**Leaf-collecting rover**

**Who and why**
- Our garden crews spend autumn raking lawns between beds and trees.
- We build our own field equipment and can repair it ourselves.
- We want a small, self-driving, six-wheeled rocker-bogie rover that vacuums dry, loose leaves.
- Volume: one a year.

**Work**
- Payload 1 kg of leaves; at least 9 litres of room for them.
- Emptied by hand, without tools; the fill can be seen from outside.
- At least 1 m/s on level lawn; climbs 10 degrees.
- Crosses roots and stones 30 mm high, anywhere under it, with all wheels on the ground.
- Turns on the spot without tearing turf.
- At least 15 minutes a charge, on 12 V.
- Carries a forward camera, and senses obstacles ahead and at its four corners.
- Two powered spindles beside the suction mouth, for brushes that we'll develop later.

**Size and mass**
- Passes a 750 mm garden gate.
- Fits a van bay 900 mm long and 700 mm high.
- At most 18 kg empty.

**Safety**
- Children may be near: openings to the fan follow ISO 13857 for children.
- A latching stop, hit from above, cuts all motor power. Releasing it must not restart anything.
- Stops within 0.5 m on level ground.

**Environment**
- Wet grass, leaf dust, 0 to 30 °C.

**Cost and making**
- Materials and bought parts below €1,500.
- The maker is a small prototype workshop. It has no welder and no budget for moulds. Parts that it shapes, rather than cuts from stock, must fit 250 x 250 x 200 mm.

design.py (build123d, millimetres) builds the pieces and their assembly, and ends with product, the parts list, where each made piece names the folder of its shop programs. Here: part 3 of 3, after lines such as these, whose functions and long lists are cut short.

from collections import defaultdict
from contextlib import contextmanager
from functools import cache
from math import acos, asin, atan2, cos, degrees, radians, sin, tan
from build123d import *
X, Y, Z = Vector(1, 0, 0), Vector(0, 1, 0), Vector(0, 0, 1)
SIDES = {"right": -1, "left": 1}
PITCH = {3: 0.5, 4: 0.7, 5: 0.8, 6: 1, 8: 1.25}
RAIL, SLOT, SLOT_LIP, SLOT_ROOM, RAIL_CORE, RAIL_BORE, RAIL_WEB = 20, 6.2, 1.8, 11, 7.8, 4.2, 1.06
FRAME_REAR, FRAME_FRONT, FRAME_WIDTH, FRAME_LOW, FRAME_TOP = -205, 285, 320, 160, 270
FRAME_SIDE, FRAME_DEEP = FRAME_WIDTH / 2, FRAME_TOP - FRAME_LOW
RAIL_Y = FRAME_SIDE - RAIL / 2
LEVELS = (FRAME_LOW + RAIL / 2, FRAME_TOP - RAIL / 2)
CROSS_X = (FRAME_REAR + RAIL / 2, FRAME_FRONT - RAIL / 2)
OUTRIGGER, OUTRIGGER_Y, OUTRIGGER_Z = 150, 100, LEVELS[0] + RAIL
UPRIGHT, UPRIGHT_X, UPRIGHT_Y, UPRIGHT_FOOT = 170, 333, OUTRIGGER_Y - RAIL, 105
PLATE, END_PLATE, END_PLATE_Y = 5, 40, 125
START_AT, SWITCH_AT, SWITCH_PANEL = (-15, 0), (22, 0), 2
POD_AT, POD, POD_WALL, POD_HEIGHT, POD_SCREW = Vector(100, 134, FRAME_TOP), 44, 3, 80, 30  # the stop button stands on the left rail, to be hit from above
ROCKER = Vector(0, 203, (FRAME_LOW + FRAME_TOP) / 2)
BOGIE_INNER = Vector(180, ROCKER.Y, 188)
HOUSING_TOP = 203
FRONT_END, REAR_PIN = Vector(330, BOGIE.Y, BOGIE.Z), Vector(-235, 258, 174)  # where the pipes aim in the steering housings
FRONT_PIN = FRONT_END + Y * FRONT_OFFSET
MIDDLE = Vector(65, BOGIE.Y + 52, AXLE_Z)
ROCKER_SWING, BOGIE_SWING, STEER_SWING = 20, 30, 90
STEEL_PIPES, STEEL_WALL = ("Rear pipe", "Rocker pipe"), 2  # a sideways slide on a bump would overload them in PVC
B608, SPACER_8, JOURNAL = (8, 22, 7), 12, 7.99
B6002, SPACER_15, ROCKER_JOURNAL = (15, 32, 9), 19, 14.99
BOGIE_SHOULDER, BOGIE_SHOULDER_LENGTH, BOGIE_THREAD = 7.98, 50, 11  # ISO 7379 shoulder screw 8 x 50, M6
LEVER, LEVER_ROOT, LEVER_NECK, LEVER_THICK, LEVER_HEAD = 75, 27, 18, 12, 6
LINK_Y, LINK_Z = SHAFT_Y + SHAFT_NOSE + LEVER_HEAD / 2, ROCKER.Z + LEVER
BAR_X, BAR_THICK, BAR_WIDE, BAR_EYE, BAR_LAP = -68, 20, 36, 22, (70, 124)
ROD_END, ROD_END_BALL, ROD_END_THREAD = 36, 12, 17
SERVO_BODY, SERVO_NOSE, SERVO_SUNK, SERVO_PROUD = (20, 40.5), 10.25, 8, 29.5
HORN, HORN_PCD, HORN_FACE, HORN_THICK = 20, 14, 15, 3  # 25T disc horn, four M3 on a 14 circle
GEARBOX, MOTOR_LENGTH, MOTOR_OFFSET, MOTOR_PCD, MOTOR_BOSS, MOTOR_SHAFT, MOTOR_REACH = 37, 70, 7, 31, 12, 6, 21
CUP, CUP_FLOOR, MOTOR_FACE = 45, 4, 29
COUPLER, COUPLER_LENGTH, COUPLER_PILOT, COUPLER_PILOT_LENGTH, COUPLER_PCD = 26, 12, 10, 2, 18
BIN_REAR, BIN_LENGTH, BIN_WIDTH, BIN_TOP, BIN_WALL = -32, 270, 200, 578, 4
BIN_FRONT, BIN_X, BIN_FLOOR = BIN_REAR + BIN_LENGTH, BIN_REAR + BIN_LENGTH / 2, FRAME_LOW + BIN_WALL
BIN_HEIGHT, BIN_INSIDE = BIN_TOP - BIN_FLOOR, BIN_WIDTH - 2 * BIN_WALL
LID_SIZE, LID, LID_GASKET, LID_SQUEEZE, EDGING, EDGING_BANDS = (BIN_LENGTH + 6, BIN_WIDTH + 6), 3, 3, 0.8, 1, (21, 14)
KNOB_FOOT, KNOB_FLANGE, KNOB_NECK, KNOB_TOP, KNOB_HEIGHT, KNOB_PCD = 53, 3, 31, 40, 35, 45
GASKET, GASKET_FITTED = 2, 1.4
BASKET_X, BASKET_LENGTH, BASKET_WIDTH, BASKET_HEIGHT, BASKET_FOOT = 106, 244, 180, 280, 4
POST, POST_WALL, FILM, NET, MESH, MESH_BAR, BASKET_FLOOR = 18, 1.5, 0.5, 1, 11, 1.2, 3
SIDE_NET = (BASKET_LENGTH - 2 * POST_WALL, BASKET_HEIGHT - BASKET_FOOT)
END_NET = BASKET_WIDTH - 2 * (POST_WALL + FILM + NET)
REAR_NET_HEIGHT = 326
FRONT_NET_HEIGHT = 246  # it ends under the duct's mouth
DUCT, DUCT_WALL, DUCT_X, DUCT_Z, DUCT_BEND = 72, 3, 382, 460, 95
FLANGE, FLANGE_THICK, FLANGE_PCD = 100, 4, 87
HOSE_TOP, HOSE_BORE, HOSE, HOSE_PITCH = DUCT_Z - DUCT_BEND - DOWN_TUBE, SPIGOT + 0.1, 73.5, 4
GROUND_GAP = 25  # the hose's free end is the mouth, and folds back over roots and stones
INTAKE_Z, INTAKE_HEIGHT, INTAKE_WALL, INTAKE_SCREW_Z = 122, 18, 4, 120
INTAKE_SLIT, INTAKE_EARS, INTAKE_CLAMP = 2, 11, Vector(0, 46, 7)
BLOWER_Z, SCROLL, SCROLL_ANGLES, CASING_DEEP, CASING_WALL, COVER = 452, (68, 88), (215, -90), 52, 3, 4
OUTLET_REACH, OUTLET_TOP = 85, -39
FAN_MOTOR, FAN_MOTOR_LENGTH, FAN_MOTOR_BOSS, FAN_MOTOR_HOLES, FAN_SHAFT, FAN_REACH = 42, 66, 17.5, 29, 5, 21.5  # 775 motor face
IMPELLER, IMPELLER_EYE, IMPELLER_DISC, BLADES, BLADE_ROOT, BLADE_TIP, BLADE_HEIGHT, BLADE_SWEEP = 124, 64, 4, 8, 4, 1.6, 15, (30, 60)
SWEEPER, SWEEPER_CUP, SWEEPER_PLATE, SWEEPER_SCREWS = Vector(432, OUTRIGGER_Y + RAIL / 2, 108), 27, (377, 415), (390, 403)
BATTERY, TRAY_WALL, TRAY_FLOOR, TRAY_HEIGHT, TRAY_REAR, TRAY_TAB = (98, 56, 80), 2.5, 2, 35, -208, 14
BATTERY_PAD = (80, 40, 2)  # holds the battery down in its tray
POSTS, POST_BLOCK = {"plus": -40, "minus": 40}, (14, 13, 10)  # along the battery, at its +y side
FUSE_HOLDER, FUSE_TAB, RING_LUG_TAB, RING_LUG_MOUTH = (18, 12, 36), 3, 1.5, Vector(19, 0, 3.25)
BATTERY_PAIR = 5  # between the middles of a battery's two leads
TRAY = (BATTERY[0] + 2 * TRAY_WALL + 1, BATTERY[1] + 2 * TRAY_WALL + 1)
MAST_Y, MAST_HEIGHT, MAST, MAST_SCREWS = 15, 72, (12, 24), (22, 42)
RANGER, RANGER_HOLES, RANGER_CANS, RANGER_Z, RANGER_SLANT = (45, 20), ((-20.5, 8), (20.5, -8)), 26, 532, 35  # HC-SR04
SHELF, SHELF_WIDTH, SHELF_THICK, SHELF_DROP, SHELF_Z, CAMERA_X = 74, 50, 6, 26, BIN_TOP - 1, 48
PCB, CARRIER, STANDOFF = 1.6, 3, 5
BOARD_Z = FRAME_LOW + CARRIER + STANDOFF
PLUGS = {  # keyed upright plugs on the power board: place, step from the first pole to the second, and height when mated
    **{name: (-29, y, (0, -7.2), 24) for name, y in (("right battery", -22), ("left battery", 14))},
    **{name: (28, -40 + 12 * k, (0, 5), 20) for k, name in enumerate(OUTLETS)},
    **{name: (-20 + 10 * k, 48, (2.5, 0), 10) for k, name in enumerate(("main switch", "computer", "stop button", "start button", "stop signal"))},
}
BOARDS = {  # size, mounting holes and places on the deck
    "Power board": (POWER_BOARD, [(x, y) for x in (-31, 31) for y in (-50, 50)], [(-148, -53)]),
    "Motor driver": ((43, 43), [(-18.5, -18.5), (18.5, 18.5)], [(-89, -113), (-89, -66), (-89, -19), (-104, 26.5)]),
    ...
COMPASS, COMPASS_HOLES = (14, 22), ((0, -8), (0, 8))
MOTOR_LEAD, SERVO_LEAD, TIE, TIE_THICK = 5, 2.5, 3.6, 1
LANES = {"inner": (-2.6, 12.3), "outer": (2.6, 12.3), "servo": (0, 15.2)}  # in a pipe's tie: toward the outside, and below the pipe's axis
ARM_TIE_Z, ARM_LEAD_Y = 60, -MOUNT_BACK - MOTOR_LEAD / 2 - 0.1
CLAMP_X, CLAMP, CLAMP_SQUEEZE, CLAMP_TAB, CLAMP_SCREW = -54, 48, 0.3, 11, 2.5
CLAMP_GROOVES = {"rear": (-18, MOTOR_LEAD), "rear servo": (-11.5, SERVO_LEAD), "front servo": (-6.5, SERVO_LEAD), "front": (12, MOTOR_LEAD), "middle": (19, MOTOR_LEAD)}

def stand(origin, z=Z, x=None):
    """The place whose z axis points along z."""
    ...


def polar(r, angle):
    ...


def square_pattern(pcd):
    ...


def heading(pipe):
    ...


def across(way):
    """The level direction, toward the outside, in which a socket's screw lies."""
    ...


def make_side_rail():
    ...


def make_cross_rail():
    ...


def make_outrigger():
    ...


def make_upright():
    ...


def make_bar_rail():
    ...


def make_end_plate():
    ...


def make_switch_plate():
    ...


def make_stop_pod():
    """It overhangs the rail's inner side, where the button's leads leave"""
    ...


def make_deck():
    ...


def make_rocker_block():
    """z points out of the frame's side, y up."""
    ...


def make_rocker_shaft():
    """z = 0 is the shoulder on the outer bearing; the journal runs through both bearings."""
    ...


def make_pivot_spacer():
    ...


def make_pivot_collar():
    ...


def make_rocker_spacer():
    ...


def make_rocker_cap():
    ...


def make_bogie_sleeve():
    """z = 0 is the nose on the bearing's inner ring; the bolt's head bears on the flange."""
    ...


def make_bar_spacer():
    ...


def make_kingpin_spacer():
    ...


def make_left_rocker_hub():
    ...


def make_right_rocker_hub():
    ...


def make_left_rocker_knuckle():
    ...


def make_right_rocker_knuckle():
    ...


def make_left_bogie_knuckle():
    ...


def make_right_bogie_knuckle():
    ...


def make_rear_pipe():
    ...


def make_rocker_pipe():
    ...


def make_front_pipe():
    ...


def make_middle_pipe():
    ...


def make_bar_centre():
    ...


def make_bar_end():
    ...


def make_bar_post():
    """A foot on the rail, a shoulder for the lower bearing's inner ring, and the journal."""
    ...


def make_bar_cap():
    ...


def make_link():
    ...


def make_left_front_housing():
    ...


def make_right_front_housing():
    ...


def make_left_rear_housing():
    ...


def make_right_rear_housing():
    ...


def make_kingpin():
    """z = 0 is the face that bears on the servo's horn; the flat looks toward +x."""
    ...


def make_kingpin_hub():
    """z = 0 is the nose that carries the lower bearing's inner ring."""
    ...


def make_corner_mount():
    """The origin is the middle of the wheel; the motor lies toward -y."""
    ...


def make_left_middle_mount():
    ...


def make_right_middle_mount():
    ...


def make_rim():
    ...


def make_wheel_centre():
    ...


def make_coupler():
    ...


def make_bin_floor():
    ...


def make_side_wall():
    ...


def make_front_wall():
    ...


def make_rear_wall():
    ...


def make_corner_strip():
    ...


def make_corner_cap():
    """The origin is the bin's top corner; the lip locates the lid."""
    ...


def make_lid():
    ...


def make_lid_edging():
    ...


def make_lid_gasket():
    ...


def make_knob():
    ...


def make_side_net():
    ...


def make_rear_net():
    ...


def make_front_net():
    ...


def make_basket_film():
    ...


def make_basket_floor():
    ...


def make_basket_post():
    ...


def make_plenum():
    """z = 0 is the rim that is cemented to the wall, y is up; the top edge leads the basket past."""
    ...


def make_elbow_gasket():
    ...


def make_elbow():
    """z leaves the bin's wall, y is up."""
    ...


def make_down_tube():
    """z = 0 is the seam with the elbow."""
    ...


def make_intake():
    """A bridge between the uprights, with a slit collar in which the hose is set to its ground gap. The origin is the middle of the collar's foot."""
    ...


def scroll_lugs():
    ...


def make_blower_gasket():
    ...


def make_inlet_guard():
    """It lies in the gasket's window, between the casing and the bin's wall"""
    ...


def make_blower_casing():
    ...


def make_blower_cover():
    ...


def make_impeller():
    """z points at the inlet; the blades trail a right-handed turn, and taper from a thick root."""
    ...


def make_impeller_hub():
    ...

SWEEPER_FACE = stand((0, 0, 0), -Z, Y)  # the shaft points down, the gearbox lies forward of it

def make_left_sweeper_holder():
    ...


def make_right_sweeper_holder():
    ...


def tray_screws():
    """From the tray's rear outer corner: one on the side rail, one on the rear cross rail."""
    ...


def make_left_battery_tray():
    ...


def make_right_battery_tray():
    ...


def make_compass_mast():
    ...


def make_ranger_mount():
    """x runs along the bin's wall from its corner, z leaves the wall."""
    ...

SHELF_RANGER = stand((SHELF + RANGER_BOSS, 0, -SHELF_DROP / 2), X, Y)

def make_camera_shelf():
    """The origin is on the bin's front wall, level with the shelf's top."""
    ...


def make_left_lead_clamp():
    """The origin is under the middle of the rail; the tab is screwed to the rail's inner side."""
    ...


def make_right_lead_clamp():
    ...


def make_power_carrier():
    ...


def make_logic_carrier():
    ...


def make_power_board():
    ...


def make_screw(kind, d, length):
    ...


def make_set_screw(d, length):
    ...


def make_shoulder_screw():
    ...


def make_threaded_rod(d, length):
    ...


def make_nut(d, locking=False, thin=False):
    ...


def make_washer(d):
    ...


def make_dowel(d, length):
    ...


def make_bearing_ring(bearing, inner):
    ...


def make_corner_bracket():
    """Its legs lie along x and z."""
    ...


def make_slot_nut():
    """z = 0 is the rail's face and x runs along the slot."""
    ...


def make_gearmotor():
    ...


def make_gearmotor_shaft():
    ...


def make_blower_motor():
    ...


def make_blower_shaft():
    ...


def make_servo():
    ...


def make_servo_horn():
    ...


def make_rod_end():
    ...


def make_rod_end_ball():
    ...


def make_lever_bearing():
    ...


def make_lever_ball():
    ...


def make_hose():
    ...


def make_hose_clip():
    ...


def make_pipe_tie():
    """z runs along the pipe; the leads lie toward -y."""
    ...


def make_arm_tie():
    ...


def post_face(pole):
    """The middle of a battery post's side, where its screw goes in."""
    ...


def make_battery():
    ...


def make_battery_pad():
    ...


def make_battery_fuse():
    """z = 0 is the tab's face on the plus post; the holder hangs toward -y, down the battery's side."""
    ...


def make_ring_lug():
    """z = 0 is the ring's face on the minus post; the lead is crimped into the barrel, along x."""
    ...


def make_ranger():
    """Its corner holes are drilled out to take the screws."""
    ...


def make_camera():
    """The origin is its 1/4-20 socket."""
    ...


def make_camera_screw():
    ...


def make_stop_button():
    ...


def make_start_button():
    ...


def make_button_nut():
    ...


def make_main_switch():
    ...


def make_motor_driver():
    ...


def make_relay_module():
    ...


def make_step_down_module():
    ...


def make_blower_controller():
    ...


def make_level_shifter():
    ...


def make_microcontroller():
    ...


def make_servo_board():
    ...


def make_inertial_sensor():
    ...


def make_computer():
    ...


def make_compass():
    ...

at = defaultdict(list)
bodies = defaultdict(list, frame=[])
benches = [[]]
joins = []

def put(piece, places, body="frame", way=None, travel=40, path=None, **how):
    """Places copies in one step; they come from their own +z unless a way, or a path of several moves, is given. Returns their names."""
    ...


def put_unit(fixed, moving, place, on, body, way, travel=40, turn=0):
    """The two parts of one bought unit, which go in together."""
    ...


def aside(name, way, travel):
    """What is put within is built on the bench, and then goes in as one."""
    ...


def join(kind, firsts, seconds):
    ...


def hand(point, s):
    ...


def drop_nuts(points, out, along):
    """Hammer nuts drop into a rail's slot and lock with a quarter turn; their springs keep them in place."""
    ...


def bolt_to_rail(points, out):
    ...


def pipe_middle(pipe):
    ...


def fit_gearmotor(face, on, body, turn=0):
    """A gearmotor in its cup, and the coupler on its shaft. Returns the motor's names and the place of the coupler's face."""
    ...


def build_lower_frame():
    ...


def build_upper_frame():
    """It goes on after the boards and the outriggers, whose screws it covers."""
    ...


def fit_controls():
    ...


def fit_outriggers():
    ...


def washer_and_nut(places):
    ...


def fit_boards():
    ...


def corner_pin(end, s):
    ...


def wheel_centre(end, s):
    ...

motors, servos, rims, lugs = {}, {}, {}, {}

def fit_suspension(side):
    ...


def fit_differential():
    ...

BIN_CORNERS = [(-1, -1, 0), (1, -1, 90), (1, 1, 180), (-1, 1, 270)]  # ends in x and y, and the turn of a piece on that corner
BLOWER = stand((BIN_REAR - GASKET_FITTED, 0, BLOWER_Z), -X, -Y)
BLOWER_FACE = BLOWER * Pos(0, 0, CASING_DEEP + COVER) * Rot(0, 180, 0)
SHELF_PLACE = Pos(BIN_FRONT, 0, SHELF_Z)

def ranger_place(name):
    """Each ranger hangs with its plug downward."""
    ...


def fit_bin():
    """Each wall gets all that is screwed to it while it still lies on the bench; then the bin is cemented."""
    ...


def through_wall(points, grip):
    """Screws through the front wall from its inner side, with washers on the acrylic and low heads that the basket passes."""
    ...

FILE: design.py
def fit_blower():
    with aside("blower", -X, 30):
        put("Blower cover", BLOWER * Pos(0, 0, CASING_DEEP))
        motors["impeller"] = put_unit("Blower motor", "Blower motor shaft", BLOWER_FACE, "frame", "impeller", -X, 65)
        put("Blower motor screw", [BLOWER_FACE * Pos(s * FAN_MOTOR_HOLES / 2, 0, COVER) for s in (-1, 1)], travel=12)
        hub = BLOWER_FACE * Pos(0, 0, FAN_REACH - COUPLER_PILOT_LENGTH + 0.5)
        put("Impeller hub", hub, "impeller", travel=20)
        put("Set screw", hub * stand((FAN_SHAFT / 2 - 0.5 + 10, 0, -COUPLER_LENGTH / 2), X), "impeller", travel=12)
        put("Impeller", hub, "impeller", travel=10)
        put("Screw M3x10", [hub * Pos(x, y, IMPELLER_DISC) for x, y in square_pattern(COUPLER_PCD)], "impeller", travel=12)
        casing = put("Blower casing", BLOWER, way=X, travel=55)
        join("glue", put("Inlet guard", BLOWER * Pos(0, 0, -NET), way=X, travel=10), casing)
        put("Blower gasket", BLOWER * Pos(0, 0, -GASKET + (GASKET - GASKET_FITTED) / 2), way=X, travel=10)
    put("Blower bolt", [BLOWER * Pos(u, v, CASING_DEEP + COVER) for u, v in scroll_lugs()], travel=75)
    washer_and_nut([BLOWER * stand((u, v, -GASKET_FITTED - BIN_WALL), -Z) for u, v in scroll_lugs()])


def fit_elbow():
    mouth = stand((BIN_FRONT + GASKET_FITTED, 0, DUCT_Z), X, Y)
    put("Elbow gasket", mouth * Pos(0, 0, -GASKET + (GASKET - GASKET_FITTED) / 2), travel=10)
    put("Elbow", mouth, travel=20)
    through_wall([(BIN_FRONT - BIN_WALL, u, DUCT_Z + v) for u, v in square_pattern(FLANGE_PCD)], BIN_WALL + GASKET_FITTED + FLANGE_THICK)


def fit_duct():
    join("glue", put("Down tube", Pos(DUCT_X, 0, DUCT_Z - DUCT_BEND), way=-Z, travel=15), ["Elbow-1"])
    holes = [Vector(UPRIGHT_X + RAIL / 2, s * UPRIGHT_Y, INTAKE_SCREW_Z) for s in SIDES.values()]
    drop_nuts(holes, X, Z)
    with aside("hose", -Z, 40):
        intake = Pos(DUCT_X, 0, INTAKE_Z)
        collar = put("Intake", intake)
        hose = put("Hose", Pos(DUCT_X, 0, GROUND_GAP), travel=INTAKE_Z + INTAKE_HEIGHT)
        put("Button screw", intake * stand(INTAKE_CLAMP + X * INTAKE_EARS / 2, X), travel=20)
        put("Lock nut M4", intake * stand(INTAKE_CLAMP - X * INTAKE_EARS / 2, -X), travel=8)
        join("clamp", hose, collar + put("Hose clip", Pos(DUCT_X, 0, HOSE_TOP - 9), travel=15))
    bolt_to_rail(holes, X)


def fit_sweeper(side):
    s = SIDES[side]
    holes = [Vector(x, s * SWEEPER.Y, OUTRIGGER_Z) for x in SWEEPER_SCREWS]
    drop_nuts(holes, Y * s, X)
    put(f"{side.capitalize()} sweeper holder", Pos(hand(SWEEPER, s)), way=Y * s, travel=15)
    bolt_to_rail(holes, Y * s)
    motors[f"{side} sweeper"], _ = fit_gearmotor(Pos(hand(SWEEPER, s)) * SWEEPER_FACE, "frame", f"{side} sweeper")


BATTERY_CENTRE = Vector(TRAY_REAR + TRAY[0] / 2, FRAME_SIDE - TRAY[1] / 2, FRAME_TOP + TRAY_FLOOR + BATTERY_PAD[2])
COMPASS_PLACE = Vector(CROSS_X[0] + (MAST[0] - RAIL) / 2, MAST_Y, FRAME_TOP + MAST_HEIGHT)


def battery_place(s):
    """Both batteries turn their posts inboard, so plus lies at the rear on the right and at the front on the left."""
    return Pos(hand(BATTERY_CENTRE, s)) * Rot(0, 0, 0 if s < 0 else 180)


def post_place(s, pole):
    return battery_place(s) * stand(post_face(pole), Y, -X)


def fit_trays_and_mast():
    for side, s in SIDES.items():
        corner = Vector(TRAY_REAR, FRAME_SIDE, FRAME_TOP)
        holes = [hand(corner + Vector(x, y), s) for x, y in tray_screws()]
        for point, along in zip(holes, (X, Y)):
            drop_nuts([point], Z, along)
        tray = put(f"{side.capitalize()} battery tray", Pos(hand(corner, s)), travel=15)
        bolt_to_rail(holes, Z)
        pad = put("Battery pad", battery_place(s) * Pos(0, 0, -BATTERY_PAD[2]), travel=40)
        with aside(f"{side} battery", Z, 40):
            join("glue", pad, tray + put("Battery", battery_place(s)))
            for pole, piece, tab in (("plus", "Battery fuse", FUSE_TAB), ("minus", "Ring lug", RING_LUG_TAB)):
                put(piece, post_place(s, pole), travel=10)
                put("Terminal screw", post_place(s, pole) * Pos(0, 0, tab), travel=25)
    holes = [Vector(CROSS_X[0], MAST_Y + y, FRAME_TOP) for y in MAST_SCREWS]
    drop_nuts(holes, Z, Y)
    put("Compass mast", Pos(CROSS_X[0], MAST_Y, FRAME_TOP), travel=15)
    bolt_to_rail(holes, Z)
    put("Compass", Pos(COMPASS_PLACE), travel=10)
    put("Board screw", [Pos(COMPASS_PLACE + Vector(x, y, PCB)) for x, y in COMPASS_HOLES], travel=10)


def fit_lead_clamps():
    """Clamps and ties are closed once the leads lie in them; the leads are no step of the order"""
    for side, s in SIDES.items():
        screw = Vector(CLAMP_X + CLAMP_SCREW, s * (FRAME_SIDE - RAIL), LEVELS[1])
        drop_nuts([screw], -Y * s, X)
        put(f"{side.capitalize()} lead clamp", Pos(CLAMP_X, s * RAIL_Y, FRAME_TOP - RAIL), path=(-Y * s * 40, X * 30, Z * 50))
        bolt_to_rail([screw], -Y * s)

def fit_basket_and_lid():
    foot, length = BIN_FLOOR + BASKET_FOOT, SIDE_NET[0]
    with aside("basket", Z, BIN_HEIGHT + 10):
        floor = put("Basket floor", Pos(BASKET_X, 0, foot), "basket")
        ends = put("Rear net", stand((BASKET_X - length / 2, 0, foot + REAR_NET_HEIGHT / 2), X, Y), "basket", -X, 10)
        ends += put("Front net", stand((BASKET_X + length / 2, 0, foot + FRONT_NET_HEIGHT / 2), -X, Y), "basket", X, 10)
        films = {}
        for s in SIDES.values():
            face = stand((BASKET_X, s * END_NET / 2, foot + SIDE_NET[1] / 2), Y * s, X)
            side = put("Side net", face, "basket", travel=10)
            films[s] = put("Basket film", face * Pos(0, 0, NET), "basket", travel=10)
            join("glue", side, floor + films[s])
        join("glue", ends, floor)
        for u, v, turn in BIN_CORNERS:
            corner = Pos(BASKET_X + u * BASKET_LENGTH / 2, v * BASKET_WIDTH / 2, BIN_FLOOR) * Rot(0, 0, turn)
            join("glue", put("Basket post", corner, "basket", Vector(u, v).normalized(), 15), films[v] + [ends[u > 0]])
    under = BIN_TOP + LID_GASKET - LID_SQUEEZE  # the lid is drawn as low as the suction pulls it into its foam
    with aside("lid", Z, 20):
        lid = put("Lid", Pos(BIN_X, 0, under), "lid")
        join("glue", lid, put("Lid gasket", Pos(BIN_X, 0, under - LID_GASKET), "lid", -Z, 10) + put("Lid edging", Pos(BIN_X, 0, under + LID), "lid", travel=10))
        put("Knob", Pos(BIN_X, 0, under + LID), "lid", travel=10)
        put("Screw M3x10", [Pos(BIN_X + x, y, under + LID + KNOB_FLANGE) for x, y in square_pattern(KNOB_PCD)], "lid", travel=12)
        put("Lock nut M3", [stand((BIN_X + x, y, under), -Z) for x, y in square_pattern(KNOB_PCD)], "lid", travel=8)


def assemble():
    build_lower_frame()
    fit_boards()
    fit_outriggers()
    build_upper_frame()
    fit_controls()
    for side in SIDES:
        fit_suspension(side)
    fit_lead_clamps()
    fit_trays_and_mast()
    fit_differential()
    fit_bin()
    fit_duct()
    for side in SIDES:
        fit_sweeper(side)
    fit_basket_and_lid()


# Cables

def lead(d, colour, *corners):
    """A cable through (body, point) corners, each rounded as widely as its neighbours allow."""
    points = [Vector(point) for _, point in corners]
    legs = [b - a for a, b in zip(points, points[1:])]
    ways = [leg.normalized() for leg in legs]
    turns = [0, *(tan(radians(a.get_angle(b)) / 2) for a, b in zip(ways, ways[1:])), 0]
    through = [[corners[0][0], points[0], ways[0]]]
    for k in range(1, len(points) - 1):
        if turns[k] < 1e-4:
            through.append([corners[k][0], points[k], ways[k]])
            continue
        radius = min(80, *(0.96 * legs[i].length / (turns[i] + turns[i + 1]) for i in (k - 1, k)))
        through += [[corners[k][0], points[k] + way * sign * radius * turns[k], way] for sign, way in ((-1, ways[k - 1]), (1, ways[k]))]
    through.append([corners[-1][0], points[-1], ways[-1]])
    return {"d": d, "finish": f"{colour} rubber", "through": [[body, tuple(point), tuple(way)] for body, point, way in through]}


def on(body, *points, s=1):
    return [(body, hand(Vector(point), s)) for point in points]


def socket_of(board, x, y, height, copy=0):
    """A point on a plug or terminal of a board on the deck."""
    u, v = BOARDS[board][2][copy]
    return Vector(u + x, v + y, BOARD_Z + PCB + height)


def terminal(name, pole=0):
    """The top of a plug on the power board: its first pole (-1), its second (1) or its middle. On the power plugs the second is plus."""
    x, y, (dx, dy), height = PLUGS[name]
    return socket_of("Power board", x + pole * dx / 2, y + pole * dy / 2, height)


def drop_to(end, z):
    return on("frame", (end.X, end.Y, z), end)


def arch(d, colour, start, end, z):
    return lead(d, colour, *drop_to(start, z)[::-1], *drop_to(end, z))


def suspension_leads(side):
    """From each motor and servo through the ties to the frame's clamp, with slack at each pivot for its whole range."""
    s, rocker, bogie = SIDES[side], f"{side} rocker", f"{side} bogie"
    plug = Vector(0, -MOTOR_FACE - MOTOR_LENGTH, MOTOR_OFFSET + 12)
    channel = {"right": {"rear": (0, -11), "middle": (0, -1), "front": (1, -11)}, "left": {"front": (1, -1), "middle": (2, -11), "rear": (2, -1)}}[side]

    def in_tie(pipe, lane, before=14, after=14):
        """Straight through a pipe's tie, toward the pipe's pivot."""
        way, (out, down) = heading(pipe), LANES[lane]
        below = way.cross(way.cross(Z)).normalized()
        middle = pipe_middle(pipe) + across(way) * out + below * down
        return [middle + way * before, middle, middle - way * after]

    def from_motor(end):
        """The lead rises from an angled plug, and so stays within the motor's own sweep"""
        top, arm = plug + Vector(0, 5, 3), Vector(0, ARM_LEAD_Y, ARM_TIE_Z)
        points = (top, top + Z * 18, arm - Z * 20, arm, arm + Z * 85)
        return on(f"{side} {end} steering", *(wheel_centre(end, 1) + point for point in points), s=s)

    def from_servo(end, toward, low):
        top = Vector(corner_pin(end, 1).X, corner_pin(end, 1).Y + SERVO_NOSE + 2, HOUSING_TOP + 24)
        return [top, top + Y * 14, top + Vector(toward * 22, 14, -34), top + Vector(toward * 42, 2, low - top.Z)]

    def through_clamp(groove, z):
        x, d = CLAMP_GROOVES[groove]
        middle = Vector(CLAMP_X + x, RAIL_Y, FRAME_TOP - RAIL - (d - CLAMP_SQUEEZE) / 2)
        return on("frame", (middle.X, RAIL_Y + 27, z), *(middle + Y * y for y in (27, 9, -9, -26)), s=s)

    def to_driver(end, z):
        """The right rear lead leaves its clamp straight above its terminal."""
        copy, y = channel[end]
        return drop_to(socket_of("Motor driver", 17, y, 10, copy), z)[(side, end) == ("right", "rear"):]

    def to_servo_board(y, z):
        return drop_to(socket_of("Servo board", 7, y + 11 * s, 9), z)

    middle = MIDDLE + plug
    return [
        lead(MOTOR_LEAD, "dark red", *from_motor("rear"), *on(rocker, REAR_PIN + Vector(40, -60, 28), REAR_PIN + Vector(52, -26, -12), *in_tie("Rear pipe", "inner", 30, 22), (-52, 206, 184), s=s),
             *through_clamp("rear", 190), *to_driver("rear", 224)),
        lead(MOTOR_LEAD, "dark red", *from_motor("front"), *on(bogie, FRONT_PIN + Vector(-34, -54, 18), FRONT_END + Vector(-36, -22, -20), *in_tie("Front pipe", "outer", 22, 14), (212, 228, 150), s=s),
             *on(rocker, (165, 210, 146), *in_tie("Rocker pipe", "outer"), (45, 206, 187), (-20, 204, 180), s=s), *through_clamp("front", 184), *to_driver("front", 232)),
        lead(MOTOR_LEAD, "black", *on(bogie, middle, middle - Y * 19, middle + Vector(32, -19, -4), (96, 222, 84), *in_tie("Middle pipe", "inner", 20, 16), (172, 214, 136), s=s),
             *on(rocker, (162, 192, 160), *in_tie("Rocker pipe", "inner", 20), (45, 200, 187), (-14, 197, 184), s=s), *through_clamp("middle", 190), *to_driver("middle", 240)),
        lead(SERVO_LEAD, "red", *on(rocker, *from_servo("rear", 1, 160), *in_tie("Rear pipe", "servo", 30, 26), (-46, 210, 181), s=s), *through_clamp("rear servo", 186), *to_servo_board(-5, 214)),
        lead(SERVO_LEAD, "red", *on(bogie, *from_servo("front", -1, 168), *in_tie("Front pipe", "servo"), (214, 232, 145), s=s),
             *on(rocker, (163, 214, 140), *in_tie("Rocker pipe", "servo"), (45, 203, 182), (-24, 209, 176), s=s), *through_clamp("front servo", 180), *to_servo_board(5, 208)),
    ]


def sensor_leads():
    header = lambda y: socket_of("Microcontroller", 24, y, 8.5)
    side_wall, deck = BIN_WIDTH / 2, FRAME_LOW + 6

    def from_ranger(face):
        plug = (face * Pos(0, -RANGER[1] / 2 - 10, PCB + 1.3)).position
        return on("frame", plug, plug - Z * 14)

    def down_and_back(s, lane, z):
        """Down the bin's front corner, and back along the deck."""
        y = side_wall + 4 + 4 * lane
        return on("frame", (BIN_FRONT + 5, y - 10, 440), (BIN_FRONT + 5, y - 10, 235), (BIN_FRONT + 5, y + 7, 195), (BIN_FRONT - 45, y + 7, deck + 4), (30, y + 7, deck + 4), (BIN_REAR + 15, y + 7, z), (BIN_REAR - 12, y + 7, z), s=s)

    leads = []
    for side, s in SIDES.items():
        leads += [
            lead(2.5, "grey", *from_ranger(ranger_place(f"{side} front")), *down_and_back(s, 0, 200), *drop_to(header(4 + 20 * s), 200)),
            lead(2.5, "black", *from_ranger(ranger_place(f"{side} rear")), *on("frame", (BIN_REAR, side_wall + 8, 480), (BIN_REAR + 14, side_wall + 5, 380), (BIN_REAR + 14, side_wall + 5, 240), (BIN_REAR - 25, side_wall + 5, 203), s=s),
                 *drop_to(header(4 + 14 * s), 203)),
            lead(4, "black", *on("frame", SWEEPER + Vector(MOTOR_OFFSET + 12, 0, MOTOR_LENGTH), SWEEPER + Vector(MOTOR_OFFSET + 12, 0, MOTOR_LENGTH + 26), (400, OUTRIGGER_Y, 203), (FRAME_FRONT - 25, OUTRIGGER_Y, 203),
                                 (BIN_FRONT - 10, 126, 190), (BIN_FRONT - 50, 126, deck), (30, 126, deck), (BIN_REAR + 15, 126, 197), (BIN_REAR - 22, 126, 200), s=s),
                 *drop_to(socket_of("Motor driver", 17, -6 + 5 * s, 10, 3), 212)),
        ]
    camera = (SHELF_PLACE * Pos(CAMERA_X - 12, -19, 8)).position
    usb = socket_of("Computer", 0, -42.5, 8)
    compass = COMPASS_PLACE + Vector(5, 0, PCB + 6)
    return leads + [
        lead(2.5, "black", *from_ranger(SHELF_PLACE * SHELF_RANGER), *on("frame", (285, -30, 522), (BIN_FRONT + 12, -56, 505)), *down_and_back(-1, 1, 206), *drop_to(header(-22), 206)),
        lead(3.5, "black", *on("frame", camera, camera - Y * 22, (BIN_FRONT + 22, -48, 535), (BIN_FRONT + 14, -62, 490)), *down_and_back(-1, 2, 193),
             *on("frame", (BIN_REAR - 14, -60, 193), (usb.X, -5, 193), usb - Y * 22, usb)),
        lead(2.5, "black", *on("frame", compass, compass + Z * 14, compass + Vector(24, 0, 14), compass + Vector(26, 0, -50), (-140, 40, 235)), *drop_to(socket_of("Computer", -24.5, -10, 8.5), 212)),
    ]


def battery_leads(side):
    """Red from the fuse on the plus post to the plug's plus, black from the lug on the minus post to its minus.
    Black runs along the battery to the fuse's foot, and from there the two are taped together, so that their fields cancel at the compass"""
    s = SIDES[side]
    fuse = (post_place(s, "plus") * Pos(0, -FUSE_HOLDER[2], FUSE_TAB + FUSE_HOLDER[1] / 2)).position
    lug = (post_place(s, "minus") * Pos(RING_LUG_MOUTH)).position
    plus, minus = terminal(f"{side} battery", 1), terminal(f"{side} battery", -1)
    run = [fuse - Z * 34, Vector(plus.X, fuse.Y, FRAME_TOP)] if s < 0 else [Vector(fuse.X, fuse.Y, 222)]
    beside = (Y if s < 0 else -X) * BATTERY_PAIR
    to_fuse = (lug, lug + X * s * 14, lug + Vector(s * 24, -s * 10, -34), fuse + beside - Z * 8)
    return [lead(4.5, "red", *on("frame", fuse, *run), *drop_to(plus, 220 if s < 0 else 246)),
            lead(4.5, "black", *on("frame", *to_fuse, *(point + beside for point in run)), *drop_to(minus, 214 if s < 0 else 240))]


def control_leads():
    leads = []
    for pole in (-1, 1):
        for name, place, reach in (("start button", Pos(START_AT[0] + 5 * pole, START_AT[1], PLATE - 39), 20), ("main switch", Pos(SWITCH_AT[0] + 3.5 * pole, SWITCH_AT[1], PLATE - 17.1), 14)):
            tag = (at["Switch plate"][0] * place).position
            leads.append(lead(2, "red", *on("frame", tag, tag + X * (reach - 2 * pole)), *drop_to(terminal(name, -pole), 212 + 3 * pole)))
        tag = POD_AT + Vector(5 * pole, 0, POD_HEIGHT - 39)
        leads.append(lead(2, "red", *on("frame", tag, (tag.X, tag.Y, 236 - 1.5 * pole), (30, 116, 236 - 1.5 * pole), (-90, 112, 230 - 1.5 * pole)), *drop_to(terminal("stop button", pole), 226 - 1.5 * pole)))
    return leads


def power_leads():
    inlet, outlet = (lambda board, copy=0: socket_of(board, 4, -19, 9, copy)), (lambda board, copy=0: socket_of(board, -4, 19, 9, copy))
    leads = []
    for pole in (-1, 1):
        tab = (BLOWER_FACE * Pos(0, 15 * pole, -FAN_MOTOR_LENGTH - 7)).position
        leads.append(lead(2.5, "red" if pole < 0 else "dark red", *on("frame", tab, tab - X * (20 + 3 * pole), (tab.X - 22 - 3 * pole, 10, 395), (-140, 14 + 3 * pole, 345), (-98, 24 + 3 * pole, 318), (-98, 20 + 3 * pole, 232)),
                          *drop_to(socket_of("Blower controller", 4 + 2.5 * pole, -19, 9), 215 + 1.5 * pole)))
    return leads + [
        *(arch(4.5, "black", terminal(f"driver {k + 1}"), socket_of("Motor driver", -17, 4, 10, k), 210 + 6 * (k % 2)) for k in range(4)),
        arch(3.5, "black", terminal("blower"), socket_of("Relay module", -7, 18, 10), 222),
        arch(3.5, "black", socket_of("Relay module", 3, 18, 10), socket_of("Blower controller", -4, 19, 9), 196),
        arch(3.5, "black", terminal("servos"), inlet("Step-down module"), 204),
        arch(3.5, "black", terminal("computer"), inlet("Step-down module", 1), 200),
        arch(4.5, "black", outlet("Step-down module"), socket_of("Servo board", -8, 0, 9), 220),
        arch(3.5, "black", outlet("Step-down module", 1), socket_of("Computer", -24.5, 33, 8.5), 204),
    ]


def signal_leads():
    digital, bus = (lambda y: socket_of("Microcontroller", -24, y, 8.5)), (lambda x: socket_of("Microcontroller", x, 45, 8.5))
    return [
        *(arch(2.5, "orange", digital(-30 + 4 * k), socket_of("Motor driver", 0, 18.5, 9, k), 202 - 2 * k) for k in range(4)),
        arch(2, "yellow", digital(-12), socket_of("Relay module", 3, -19, 9), 228),
        arch(2, "yellow", digital(-8), socket_of("Blower controller", -9, 0, 9), 225),
        arch(2, "yellow", digital(-4), terminal("stop signal"), 192),
        arch(2, "red", socket_of("Computer", -24.5, 29, 8.5), bus(14), 198),
        arch(2, "blue", socket_of("Computer", -24.5, 22, 8.5), socket_of("Level shifter", 1, 0, 9), 190),
        arch(2, "blue", socket_of("Level shifter", -6, 0, 9), bus(6), 192),
        arch(2, "blue", socket_of("Computer", -24.5, 8, 8.5), socket_of("Inertial sensor", -6, 0, 9), 190),
        arch(2, "blue", bus(-10), socket_of("Servo board", -2, 28, 9), 192),
    ]


def cables():
    return [cable for side in SIDES for cable in suspension_leads(side) + battery_leads(side)] + sensor_leads() + control_leads() + power_leads() + signal_leads()


def made(name, material, finish, **more):
    return {name: {"folder": name.lower().replace(" ", "_"), "material": material, "finish": finish, **more}}


def family(material, finish, *names):
    return {name: entry for piece in names for name, entry in made(piece, material, finish).items()}


def both(*names):
    return [f"{side.capitalize()} {name}" for name in names for side in SIDES]


def thread(d, start, end, male=False, pitch=None):
    return {"male": male, "d": d, "pitch": pitch or PITCH[d], "from": tuple(start), "to": tuple(end)}


def bought(name, finish, material, grams, *threads):
    return {"bought": name, "finish": finish, "material": material, "grams": grams, **({"threads": list(threads)} if threads else {})}


GEARMOTOR = "37 mm DC gear motor 12 V, 43.8:1, 250 rpm, 1.8 N m and 7 A at stall, 448 pulses a turn"
SERVO = "standard servo 5 V, 1.1 N m, 180 degrees, with 25T aluminium disc horn"
BLOWER_MOTOR = "775 DC motor 12 V, 6000 rpm, 3 A"
STOP_BUTTON, START_BUTTON = "22 mm latching emergency stop button, 1 NC, 24 V 10 A", "22 mm flush push button, 1 NO, 24 V 10 A"
HOSE_CLIP, ROD_END_NAME, LEVER_BEARING = "worm-drive hose clip 60-80 x 8", "rod end PHS8, M8 female", "spherical plain bearing GE5 PW, 5 x 13 x 8"
PIVOT_BEARING, ROCKER_BEARING = "sealed ball bearing 608-2RS, 8 x 22 x 7", "sealed ball bearing 6002-2RS, 15 x 32 x 9"

PIECES = {
    **family("aluminium 6063-T6", "anodised aluminium", "Side rail", "Cross rail", "Bar rail", "Outrigger", "Upright"),
    **family("PLA", "white plastic", "End plate", "Switch plate", "Rocker block", *both("rocker hub", "rocker knuckle", "bogie knuckle", "front housing", "rear housing", "battery tray"),
             "Wheel centre", "Bar centre", "Bar end", "Link", "Corner cap", "Knob", "Elbow", "Down tube", "Blower casing", "Impeller",
             "Compass mast", "Ranger mount", "Camera shelf", "Intake", "Plenum", "Stop pod"),
    **family("PLA", "#24262c plastic", "Rim", *both("lead clamp"), "Power carrier", "Logic carrier"),
    # What holds a motor is ASA: at rated load a gearmotor passes the 55 C at which PLA softens
    **family("ASA", "white plastic", "Corner mount", *both("middle mount"), "Blower cover"),
    **family("ASA", "#24262c plastic", *both("sweeper holder")),
    **family("steel", "zinc steel", *STEEL_PIPES),
    **family("PVC", "white plastic", "Front pipe", "Middle pipe"),
    **family("PVC", "black plastic", "Corner strip"),
    **family("aluminium 6061-T6", "aluminium", "Rocker shaft", "Rocker spacer", "Rocker cap", "Bogie sleeve", "Pivot spacer", "Pivot collar",
             "Bar spacer", "Bar post", "Bar cap", "Kingpin spacer", "Kingpin hub", "Coupler", "Impeller hub"),
    **made("Kingpin", "aluminium 7075-T6", "aluminium"),
    **made("Inlet guard", "aluminium 5052-H32", "aluminium"),
    **family("acrylic", "clear", "Deck", "Bin floor", "Side wall", "Front wall", "Rear wall", "Lid"),
    **family("ABS", "#2c3240 plastic", "Lid edging", "Side net", "Rear net", "Front net"),
    **family("ABS", "white plastic", "Basket floor"),
    **family("PVC", "#cdb9a2 plastic", "Basket post"),
    **family("PET", "clear", "Basket film"),
    **family("foam", "black foam", "Lid gasket", "Elbow gasket", "Blower gasket"),
    **made("Power board", "FR4", "#7a4a2a paint"),
    **{name: {"bought": size, **({"finish": "stainless steel"} if size.startswith(("ISO4762", "ISO7380")) else {})} for name, size in {
        "Bracket screw": "ISO7380 M5x8", "Plate screw": "ISO7380 M5x10", "Pipe screw": "ISO7380 M3x30", "Motor screw": "ISO7380 M3x8", "Screw M3x10": "ISO7380 M3x10",
        "Wheel screw": "ISO4762 M3x16", "Bar screw": "ISO4762 M3x25", "Screw M4x16": "ISO4762 M4x16", "Blower bolt": "ISO4762 M4x70", "Blower motor screw": "ISO7380 M4x8",
        "Link bolt": "ISO4762 M5x30", "Horn screw": "ISO7380 M3x8", "Rocker bolt": "ISO4017 M8x20", "Bar bolt": "ISO7380 M5x40", "Rod end bolt": "ISO4017 M8x30",
        "Button screw": "ISO7380 M4x16", "Terminal screw": "ISO7380 M5x8", "Set screw": "ISO4026 M4x10", "Hub screw": "ISO4026 M4x8", "Link rod": "ROD M8x30", "Stop pin": "ISO2338 8x24",
        "Board screw": "TAPPING 2.2x6.5", "Servo screw": "TAPPING 2.9x9.5", "Mount screw": "TAPPING 2.9x13",
        "Lock nut M3": "ISO10511 M3", "Lock nut M4": "ISO10511 M4", "Thin nut M8": "ISO4035 M8", "Lock nut M5": "ISO7040 M5", "Lock nut M6": "ISO7040 M6", "Lock nut M8": "ISO7040 M8",
        "Washer M4": "ISO7089 M4", "Washer M6": "ISO7089 M6", "Main switch": "SWITCH rocker"}.items()},
    "Pivot bearing outer ring": bought(PIVOT_BEARING, "steel", "steel", 9),
    "Pivot bearing inner ring": bought(PIVOT_BEARING, "steel", "steel", 3),
    "Rocker bearing outer ring": bought(ROCKER_BEARING, "steel", "steel", 22),
    "Rocker bearing inner ring": bought(ROCKER_BEARING, "steel", "steel", 8),
    "Bogie bolt": bought("socket shoulder screw 8 x 50, M6, to ISO 7379", "blackened steel", "steel", 27,
                         thread(6, (0, 0, -BOGIE_SHOULDER_LENGTH), (0, 0, -BOGIE_SHOULDER_LENGTH - BOGIE_THREAD), True)),
    "Corner bracket": bought("cast corner bracket 2028 for slot 6", "aluminium", "aluminium A380", 10),
    "Slot nut": bought("hammer nut M5 for slot 6, with retaining spring", "zinc steel", "steel", 1.3, thread(5, (0, 0, -0.6), (0, 0, -5))),
    "Gearmotor": bought(GEARMOTOR, "steel", "steel", 198, *[thread(3, point, point - Z * 6) for point in (Vector(*polar(MOTOR_PCD / 2, 60 * k)) + Y * MOTOR_OFFSET for k in range(6))]),
    "Gearmotor shaft": bought(GEARMOTOR, "steel", "steel", 7),
    "Servo": bought(SERVO, "black plastic", "ABS", 52),
    "Servo horn": bought(SERVO, "aluminium", "aluminium", 6, *[thread(3, (x, y, -HORN_FACE), (x, y, HORN_THICK - HORN_FACE)) for x, y in square_pattern(HORN_PCD)]),
    "Blower motor": bought(BLOWER_MOTOR, "steel", "steel", 335, *[thread(4, (s * FAN_MOTOR_HOLES / 2, 0, 0), (s * FAN_MOTOR_HOLES / 2, 0, -6)) for s in (-1, 1)]),
    "Blower motor shaft": bought(BLOWER_MOTOR, "steel", "steel", 5),
    "Rod end": bought(ROD_END_NAME, "zinc steel", "steel", 33, thread(8, (ROD_END, 0, 0), (ROD_END - ROD_END_THREAD, 0, 0))),
    "Rod end ball": bought(ROD_END_NAME, "steel", "steel", 10),
    "Lever bearing": bought(LEVER_BEARING, "brass", "brass", 3),
    "Lever ball": bought(LEVER_BEARING, "steel", "steel", 4),
    "Hose": {**bought("flexible duct 70 mm, aluminised polyester on a spring wire helix", "aluminium", "PET", 35), "flexible": True},
    "Hose clip": bought(HOSE_CLIP, "stainless steel", "stainless steel 304", 18),
    **{name: {**bought("cable tie 3.6 x 140", "white plastic", "PA6", 0.5), "flexible": True} for name in ("Pipe tie", "Arm tie")},
    "Battery": bought("sealed lead-acid motorcycle battery 12 V 3 Ah", "black plastic", "ABS", 1200, *[thread(5, post_face(pole), post_face(pole) - Y * 7) for pole in POSTS]),
    "Battery pad": bought("pair of self-adhesive hook-and-loop pads, 80 x 40", "black plastic", "PA6", 4),
    "Battery fuse": bought("covered battery post fuse holder with 40 A blade fuse", "black plastic", "PA6", 18),
    "Ring lug": bought("crimp ring terminal M5 for 4 mm2", "copper", "copper", 3),
    "Ranger": bought("ultrasonic ranger HC-SR04, 5 V", "#9aa3b5 paint", "FR4", 9),
    "Camera": bought("USB webcam 5 V, 720p", "black plastic", "ABS", 75, thread(6.35, (0, 0, 0), (0, 0, 6), pitch=1.27)),
    "Camera screw": bought("camera screw 1/4-20 x 10", "stainless steel", "stainless steel 304", 5, thread(6.35, (0, 0, 0), (0, 0, -10), True, 1.27)),
    "Stop button": bought(STOP_BUTTON, "red plastic", "PA6", 35, thread(22, (0, 0, 0), (0, 0, -14), True, 1)),
    "Start button": bought(START_BUTTON, "green plastic", "PA6", 25, thread(22, (0, 0, 0), (0, 0, -14), True, 1)),
    **{f"{name} button nut": bought("M22 x 1 panel nut", "black plastic", "PA6", 2, thread(22, (0, 0, 0), (0, 0, 4), pitch=1)) for name in ("Stop", "Start")},
    "Motor driver": bought("dual MOSFET H-bridge module 12 V, 2 x 7 A", "#22242a paint", "FR4", 30),
    "Relay module": bought("relay module, 5 V coil, 10 A contact", "#b0222a paint", "FR4", 15),
    "Blower controller": bought("PWM motor controller 12 V 10 A, with soft start, current limit and freewheel diode", "#1d5a4a paint", "FR4", 16),
    "Step-down module": bought("synchronous step-down module, 5 V 10 A", "#1d5a4a paint", "FR4", 12),
    "Level shifter": bought("I2C level shifter module, 3.3 V to 5 V", "#1c3f8f paint", "FR4", 2),
    "Microcontroller": bought("Arduino Mega 2560 microcontroller board, 5 V", "#17607a paint", "FR4", 37),
    "Servo board": bought("16-channel 12-bit PWM board PCA9685, 5 V", "#1c3f8f paint", "FR4", 10),
    "Inertial sensor": bought("six-axis inertial sensor module MPU-6050", "#1c3f8f paint", "FR4", 2),
    "Computer": bought("Raspberry Pi 4 single-board computer, 5 V 3 A", "#1f7a3a paint", "FR4", 46),
    "Compass": bought("three-axis magnetometer module, I2C", "#1d5a4a paint", "FR4", 2),
}


def hinge(name, on, point, axis, **more):
    return {"name": name, "type": "hinge", "on": on, "moves": name, "at": tuple(point), "axis": tuple(axis), **more}


def motion():
    """Joints, stops, loops and drives."""
    joints, stops, loops, drives = [], [], [], []
    swing = degrees(asin(LEVER * sin(radians(ROCKER_SWING)) / LINK_Y))
    joints.append(hinge("bar", "frame", (BAR_X, 0, LINK_Z), Z, range=[-swing, swing], holds_by="load"))
    for k, (side, s) in enumerate(SIDES.items(), 1):
        rocker, bogie, link = f"{side} rocker", f"{side} bogie", f"{side} link"
        # Rockers and bogies follow uneven ground; over a flat floor they swing only with the rover lifted
        joints += [hinge(rocker, "frame", (0, s * RAIL_Y, ROCKER.Z), Y, range=[-ROCKER_SWING, ROCKER_SWING], holds_by="load", lifted=True),
                   hinge(bogie, rocker, hand(BOGIE_INNER, s), Y, range=[-BOGIE_SWING, BOGIE_SWING], holds_by="load", lifted=True),
                   {**hinge(link, rocker, (0, s * LINK_Y, LINK_Z), Y), "type": "ball", "range": {"tilt": [-3, 3], "lean": [-3, 3], "turn": [-25, 25]}}]
        loops.append({"between": [link, "bar"], "type": "ball", "at": (BAR_X, s * LINK_Y, LINK_Z), "axis": tuple(Z)})
        for end in (-1, 1):
            stops += [{"joint": rocker, "at": end * ROCKER_SWING, "between": [f"Stop pin-{k}", f"Rocker block-{k}"]},
                      {"joint": bogie, "at": end * BOGIE_SWING, "between": lugs[side]}]
        for end, carrier_body in (("front", bogie), ("middle", bogie), ("rear", rocker)):
            steering, wheel = f"{side} {end} steering", f"{side} {end} wheel"
            if end != "middle":
                joints.append(hinge(steering, carrier_body, corner_pin(end, s), Z, range=[-STEER_SWING, STEER_SWING]))
                drives.append({"joint": steering, "by": servos[steering], "rated": 0.5, "peak": 1.1, "speed": 350})
            joints.append(hinge(wheel, carrier_body if end == "middle" else steering, wheel_centre(end, s), Y))
        joints.append(hinge(f"{side} sweeper", "frame", hand(SWEEPER, s), Z))
    drives += [{"joint": name, "by": motor, "rated": 0.6, "peak": 1.8, "speed": 250 * 6} for name, motor in motors.items() if name != "impeller"]
    drives.append({"joint": "impeller", "by": motors["impeller"], "rated": 0.04, "peak": 0.06, "speed": 6000 * 6})  # its controller limits the peak to 4.5 A
    joints.append(hinge("impeller", "frame", BLOWER_FACE.position, X))
    joints += [{**hinge("lid", "frame", (BIN_X, 0, BIN_TOP), Z), "type": "slide", "range": [0, BIN_HEIGHT + 30], "loose": True},
               {**hinge("basket", "frame", (BASKET_X, 0, BIN_FLOOR), Z), "type": "slide", "range": [0, BIN_HEIGHT + 10], "loose": True, "after": {"lid": BIN_HEIGHT + 30}}]
    return {"joints": joints, "stops": stops, "loops": loops, "drives": drives}


def steer(angle):
    """Front and rear wheels turned for a curve to the left, each square to its own radius."""
    half = (FRONT_PIN.X - REAR_PIN.X) / 2
    radius = half * cos(radians(angle)) / sin(radians(angle))
    return {f"{side} {end} steering": round(way * degrees(atan2(half, radius - corner_pin(end, s).Y))) for side, s in SIDES.items() for end, way in (("front", 1), ("rear", -1))}


def copies(name, piece):
    return [piece.moved(place) for place in at[name]]


if __name__ == "__main__":
    assemble()
    assembly = Compound(children=[
        *copies("Deck", make_deck()),  # Deck
        *copies("Cross rail", make_cross_rail()),  # Cross rail
        *copies("Side rail", make_side_rail()),  # Side rail
        *copies("Slot nut", make_slot_nut()),  # Slot nut
        *copies("Corner bracket", make_corner_bracket()),  # Corner bracket
        *copies("Bracket screw", make_screw("ISO7380", 5, 8)),  # Bracket screw
        *copies("Rocker block", make_rocker_block()),  # Rocker block
        *copies("Plate screw", make_screw("ISO7380", 5, 10)),  # Plate screw
        *copies("Rocker bearing outer ring", make_bearing_ring(B6002, inner=False)),  # Rocker bearing outer ring
        *copies("Rocker bearing inner ring", make_bearing_ring(B6002, inner=True)),  # Rocker bearing inner ring
        *copies("Rocker spacer", make_rocker_spacer()),  # Rocker spacer
        *copies("Pivot bearing outer ring", make_bearing_ring(B608, inner=False)),  # Pivot bearing outer ring
        *copies("Pivot bearing inner ring", make_bearing_ring(B608, inner=True)),  # Pivot bearing inner ring
        *copies("Pivot spacer", make_pivot_spacer()),  # Pivot spacer
        *copies("Bar rail", make_bar_rail()),  # Bar rail
        *copies("End plate", make_end_plate()),  # End plate
        *copies("Switch plate", make_switch_plate()),  # Switch plate
        *copies("Stop button", make_stop_button()),  # Stop button
        *copies("Stop button nut", make_button_nut()),  # Stop button nut
        *copies("Stop pod", make_stop_pod()),  # Stop pod
        *copies("Start button", make_start_button()),  # Start button
        *copies("Start button nut", make_button_nut()),  # Start button nut
        *copies("Main switch", make_main_switch()),  # Main switch
        *copies("Power carrier", make_power_carrier()),  # Power carrier
        *copies("Screw M4x16", make_screw("ISO4762", 4, 16)),  # Screw M4x16
        *copies("Button screw", make_screw("ISO7380", 4, 16)),  # Button screw
        *copies("Washer M4", make_washer(4)),  # Washer M4
        *copies("Lock nut M4", make_nut(4, locking=True)),  # Lock nut M4
        *copies("Logic carrier", make_logic_carrier()),  # Logic carrier
        *copies("Power board", make_power_board()),  # Power board
        *copies("Board screw", make_screw("TAPPING", 2.2, 6.5)),  # Board screw
        *copies("Motor driver", make_motor_driver()),  # Motor driver
        *copies("Relay module", make_relay_module()),  # Relay module
        *copies("Blower controller", make_blower_controller()),  # Blower controller
        *copies("Step-down module", make_step_down_module()),  # Step-down module
        *copies("Microcontroller", make_microcontroller()),  # Microcontroller
        *copies("Servo board", make_servo_board()),  # Servo board
        *copies("Level shifter", make_level_shifter()),  # Level shifter
        *copies("Inertial sensor", make_inertial_sensor()),  # Inertial sensor
        *copies("Computer", make_computer()),  # Computer
        *copies("Right lead clamp", make_right_lead_clamp()),  # Right lead clamp
        *copies("Left lead clamp", make_left_lead_clamp()),  # Left lead clamp
        *copies("Rocker shaft", make_rocker_shaft()),  # Rocker shaft
        *copies("Rocker cap", make_rocker_cap()),  # Rocker cap
        *copies("Pivot collar", make_pivot_collar()),  # Pivot collar
        *copies("Rocker bolt", make_screw("ISO4017", 8, 20)),  # Rocker bolt
        *copies("Right rocker hub", make_right_rocker_hub()),  # Right rocker hub
        *copies("Stop pin", make_dowel(8, 24)),  # Stop pin
        *copies("Lever bearing", make_lever_bearing()),  # Lever bearing
        *copies("Lever ball", make_lever_ball()),  # Lever ball
        *copies("Screw M3x10", make_screw("ISO7380", 3, 10)),  # Screw M3x10
        *copies("Rear pipe", make_rear_pipe()),  # Rear pipe
        *copies("Pipe screw", make_screw("ISO7380", 3, 30)),  # Pipe screw
        *copies("Lock nut M3", make_nut(3, locking=True)),  # Lock nut M3
        *copies("Pipe tie", make_pipe_tie()),  # Pipe tie
        *copies("Right rear housing", make_right_rear_housing()),  # Right rear housing
        *copies("Rocker pipe", make_rocker_pipe()),  # Rocker pipe
        *copies("Right rocker knuckle", make_right_rocker_knuckle()),  # Right rocker knuckle
        *copies("Right bogie knuckle", make_right_bogie_knuckle()),  # Right bogie knuckle
        *copies("Front pipe", make_front_pipe()),  # Front pipe
        *copies("Right front housing", make_right_front_housing()),  # Right front housing
        *copies("Middle pipe", make_middle_pipe()),  # Middle pipe
        *copies("Right middle mount", make_right_middle_mount()),  # Right middle mount
        *copies("Bogie bolt", make_shoulder_screw()),  # Bogie bolt
        *copies("Bogie sleeve", make_bogie_sleeve()),  # Bogie sleeve
        *copies("Washer M6", make_washer(6)),  # Washer M6
        *copies("Lock nut M6", make_nut(6, locking=True)),  # Lock nut M6
        *copies("Lock nut M8", make_nut(8, locking=True)),  # Lock nut M8
        *copies("Kingpin spacer", make_kingpin_spacer()),  # Kingpin spacer
        *copies("Servo", make_servo()),  # Servo
        *copies("Servo horn", make_servo_horn()),  # Servo horn
        *copies("Kingpin", make_kingpin()),  # Kingpin
        *copies("Horn screw", make_screw("ISO7380", 3, 8)),  # Horn screw
        *copies("Servo screw", make_screw("TAPPING", 2.9, 9.5)),  # Servo screw
        *copies("Kingpin hub", make_kingpin_hub()),  # Kingpin hub
        *copies("Hub screw", make_set_screw(4, 8)),  # Hub screw
        *copies("Corner mount", make_corner_mount()),  # Corner mount
        *copies("Arm tie", make_arm_tie()),  # Arm tie
        *copies("Gearmotor", make_gearmotor()),  # Gearmotor
        *copies("Gearmotor shaft", make_gearmotor_shaft()),  # Gearmotor shaft
        *copies("Motor screw", make_screw("ISO7380", 3, 8)),  # Motor screw
        *copies("Coupler", make_coupler()),  # Coupler
        *copies("Set screw", make_set_screw(4, 10)),  # Set screw
        *copies("Rim", make_rim()),  # Rim
        *copies("Wheel centre", make_wheel_centre()),  # Wheel centre
        *copies("Wheel screw", make_screw("ISO4762", 3, 16)),  # Wheel screw
        *copies("Left rocker hub", make_left_rocker_hub()),  # Left rocker hub
        *copies("Left rear housing", make_left_rear_housing()),  # Left rear housing
        *copies("Left rocker knuckle", make_left_rocker_knuckle()),  # Left rocker knuckle
        *copies("Left bogie knuckle", make_left_bogie_knuckle()),  # Left bogie knuckle
        *copies("Left front housing", make_left_front_housing()),  # Left front housing
        *copies("Left middle mount", make_left_middle_mount()),  # Left middle mount
        *copies("Outrigger", make_outrigger()),  # Outrigger
        *copies("Upright", make_upright()),  # Upright
        *copies("Right battery tray", make_right_battery_tray()),  # Right battery tray
        *copies("Battery", make_battery()),  # Battery
        *copies("Battery pad", make_battery_pad()),  # Battery pad
        *copies("Battery fuse", make_battery_fuse()),  # Battery fuse
        *copies("Ring lug", make_ring_lug()),  # Ring lug
        *copies("Terminal screw", make_screw("ISO7380", 5, 8)),  # Terminal screw

        *copies("Left battery tray", make_left_battery_tray()),  # Left battery tray
        *copies("Compass mast", make_compass_mast()),  # Compass mast
        *copies("Compass", make_compass()),  # Compass
        *copies("Bar post", make_bar_post()),  # Bar post
        *copies("Bar centre", make_bar_centre()),  # Bar centre
        *copies("Bar spacer", make_bar_spacer()),  # Bar spacer
        *copies("Bar end", make_bar_end()),  # Bar end
        *copies("Bar screw", make_screw("ISO4762", 3, 25)),  # Bar screw
        *copies("Rod end", make_rod_end()),  # Rod end
        *copies("Rod end ball", make_rod_end_ball()),  # Rod end ball
        *copies("Rod end bolt", make_screw("ISO4017", 8, 30)),  # Rod end bolt
        *copies("Link rod", make_threaded_rod(8, 30)),  # Link rod
        *copies("Thin nut M8", make_nut(8, thin=True)),  # Thin nut M8
        *copies("Link", make_link()),  # Link
        *copies("Bar cap", make_bar_cap()),  # Bar cap
        *copies("Bar bolt", make_screw("ISO7380", 5, 40)),  # Bar bolt
        *copies("Link bolt", make_screw("ISO4762", 5, 30)),  # Link bolt
        *copies("Lock nut M5", make_nut(5, locking=True)),  # Lock nut M5
        *copies("Bin floor", make_bin_floor()),  # Bin floor
        *copies("Rear wall", make_rear_wall()),  # Rear wall
        *copies("Plenum", make_plenum()),  # Plenum
        *copies("Front wall", make_front_wall()),  # Front wall
        *copies("Side wall", make_side_wall()),  # Side wall
        *copies("Corner strip", make_corner_strip()),  # Corner strip
        *copies("Corner cap", make_corner_cap()),  # Corner cap
        *copies("Camera shelf", make_camera_shelf()),  # Camera shelf
        *copies("Ranger", make_ranger()),  # Ranger
        *copies("Camera", make_camera()),  # Camera
        *copies("Camera screw", make_camera_screw()),  # Camera screw
        *copies("Ranger mount", make_ranger_mount()),  # Ranger mount
        *copies("Mount screw", make_screw("TAPPING", 2.9, 13)),  # Mount screw
        *copies("Blower cover", make_blower_cover()),  # Blower cover
        *copies("Blower motor", make_blower_motor()),  # Blower motor
        *copies("Blower motor shaft", make_blower_shaft()),  # Blower motor shaft
        *copies("Blower motor screw", make_screw("ISO7380", 4, 8)),  # Blower motor screw
        *copies("Impeller hub", make_impeller_hub()),  # Impeller hub
        *copies("Impeller", make_impeller()),  # Impeller
        *copies("Blower casing", make_blower_casing()),  # Blower casing
        *copies("Inlet guard", make_inlet_guard()),  # Inlet guard
        *copies("Blower gasket", make_blower_gasket()),  # Blower gasket
        *copies("Blower bolt", make_screw("ISO4762", 4, 70)),  # Blower bolt
        *copies("Elbow gasket", make_elbow_gasket()),  # Elbow gasket
        *copies("Elbow", make_elbow()),  # Elbow
        *copies("Down tube", make_down_tube()),  # Down tube
        *copies("Hose", make_hose()),  # Hose
        *copies("Hose clip", make_hose_clip()),  # Hose clip
        *copies("Intake", make_intake()),  # Intake
        *copies("Right sweeper holder", make_right_sweeper_holder()),  # Right sweeper holder
        *copies("Left sweeper holder", make_left_sweeper_holder()),  # Left sweeper holder
        *copies("Basket floor", make_basket_floor()),  # Basket floor
        *copies("Rear net", make_rear_net()),  # Rear net
        *copies("Front net", make_front_net()),  # Front net
        *copies("Side net", make_side_net()),  # Side net
        *copies("Basket film", make_basket_film()),  # Basket film
        *copies("Basket post", make_basket_post()),  # Basket post
        *copies("Lid", make_lid()),  # Lid
        *copies("Lid gasket", make_lid_gasket()),  # Lid gasket
        *copies("Lid edging", make_lid_edging()),  # Lid edging
        *copies("Knob", make_knob()),  # Knob
    ])

    product = {
        "name": "Leaf-collecting rocker-bogie rover",
        "yearly": 1,
        "pieces": PIECES,
        "bodies": bodies,
        "joins": joins,
        **motion(),
        "rolls": {"along": tuple(X), "wheels": [[wheel, rim] for wheel, rim in rims.items()]},
        "tools": [{"on": "Basket floor-1", "at": (BASKET_X, 0, BIN_FLOOR + BASKET_HEIGHT / 2), "payload_kg": 1}],
        "carries": [{"on": ["Basket floor-1"], "newtons": 10}],
        # Supply: two 12 V batteries in parallel, each with a 40 A fuse on its plus post and 4 mm2 leads to an XT60 plug. All drives take 26 A rated, 67 A at peak.
        # Logic rail, 12 V, behind a 3 A fuse, which a diode blows if the batteries are reversed, and the main switch: step-down module 2 (5 V 10 A) feeds the computer, and its red lead the microcontroller.
        #   Computer: camera on USB; compass, inertial sensor and, through the level shifter, the microcontroller on I2C (blue leads). Microcontroller: five rangers, each on a four-core lead.
        # Two motor rails, 12 V, 33 A each at peak, each through a 40 A contactor. Every branch has its own fuse, XT30 plug and twin lead of 1.5 mm2:
        #   rail A: driver 1 (2 x 7 A, 15 A fuse): right rear and right middle wheel; driver 2 (the same): both front wheels;
        #     the relay module (7.5 A fuse) and then the blower controller, both on yellow leads from the microcontroller: the blower, at the full 12 V, 3 A, 4.5 A at its start.
        #   rail B: driver 3 (15 A fuse): left middle and left rear wheel; driver 4 (15 A fuse): the two sweeper motors, each on a twin lead of 0.75 mm2;
        #     step-down module 1 (7.5 A fuse; 5 V 10 A): the servo board (blue I2C lead), and from there the four servos (2.5 A each at stall) on red three-core leads.
        # The contactors' coils hang on the logic rail behind the stop button. The start button pulls them in and a small relay holds them, so releasing the stop starts nothing;
        #   a yellow lead tells the microcontroller. When they drop, their back contacts short the rails through resistors, and the motors brake through the bridges' diodes:
        #   from full speed to a crawl in about 0.4 m, without any supply. There are no holding brakes.
        "cables": cables(),
        "order": benches[0],
        "show": [
            {"move": {"roll": 400, "impeller": 3600, "right sweeper": 720, "left sweeper": -720}, "seconds": 2, "steady": True},
            {"move": steer(30), "seconds": 0.8},
            {"move": dict.fromkeys(steer(30), 0), "seconds": 0.6},
            {"move": {"right rocker": -5, "right bogie": -12, "left bogie": -10}, "seconds": 0.8},
            {"move": {"right rocker": 0, "right bogie": 0, "left bogie": 0}, "seconds": 0.8},
            {"move": {"lid": 200, "basket": 180}, "seconds": 1},
            {"move": {"lid": 0, "basket": 0}, "seconds": 0.8},
        ],
        "spec": {
            "grams": 16300,
            "volts": 12,
            "flows": [{"of": "air", "bar": 0.01, "in": (DUCT_X, 0, GROUND_GAP + 5), "bore": 5,  # the pressure with the mouth shut; the guard's gaps, while leaves have the duct's full bore as far as the basket
                       "out": tuple((BLOWER * Pos(20 - OUTLET_REACH, OUTLET_TOP - 20, CASING_DEEP / 2)).position)}],
        },
    }
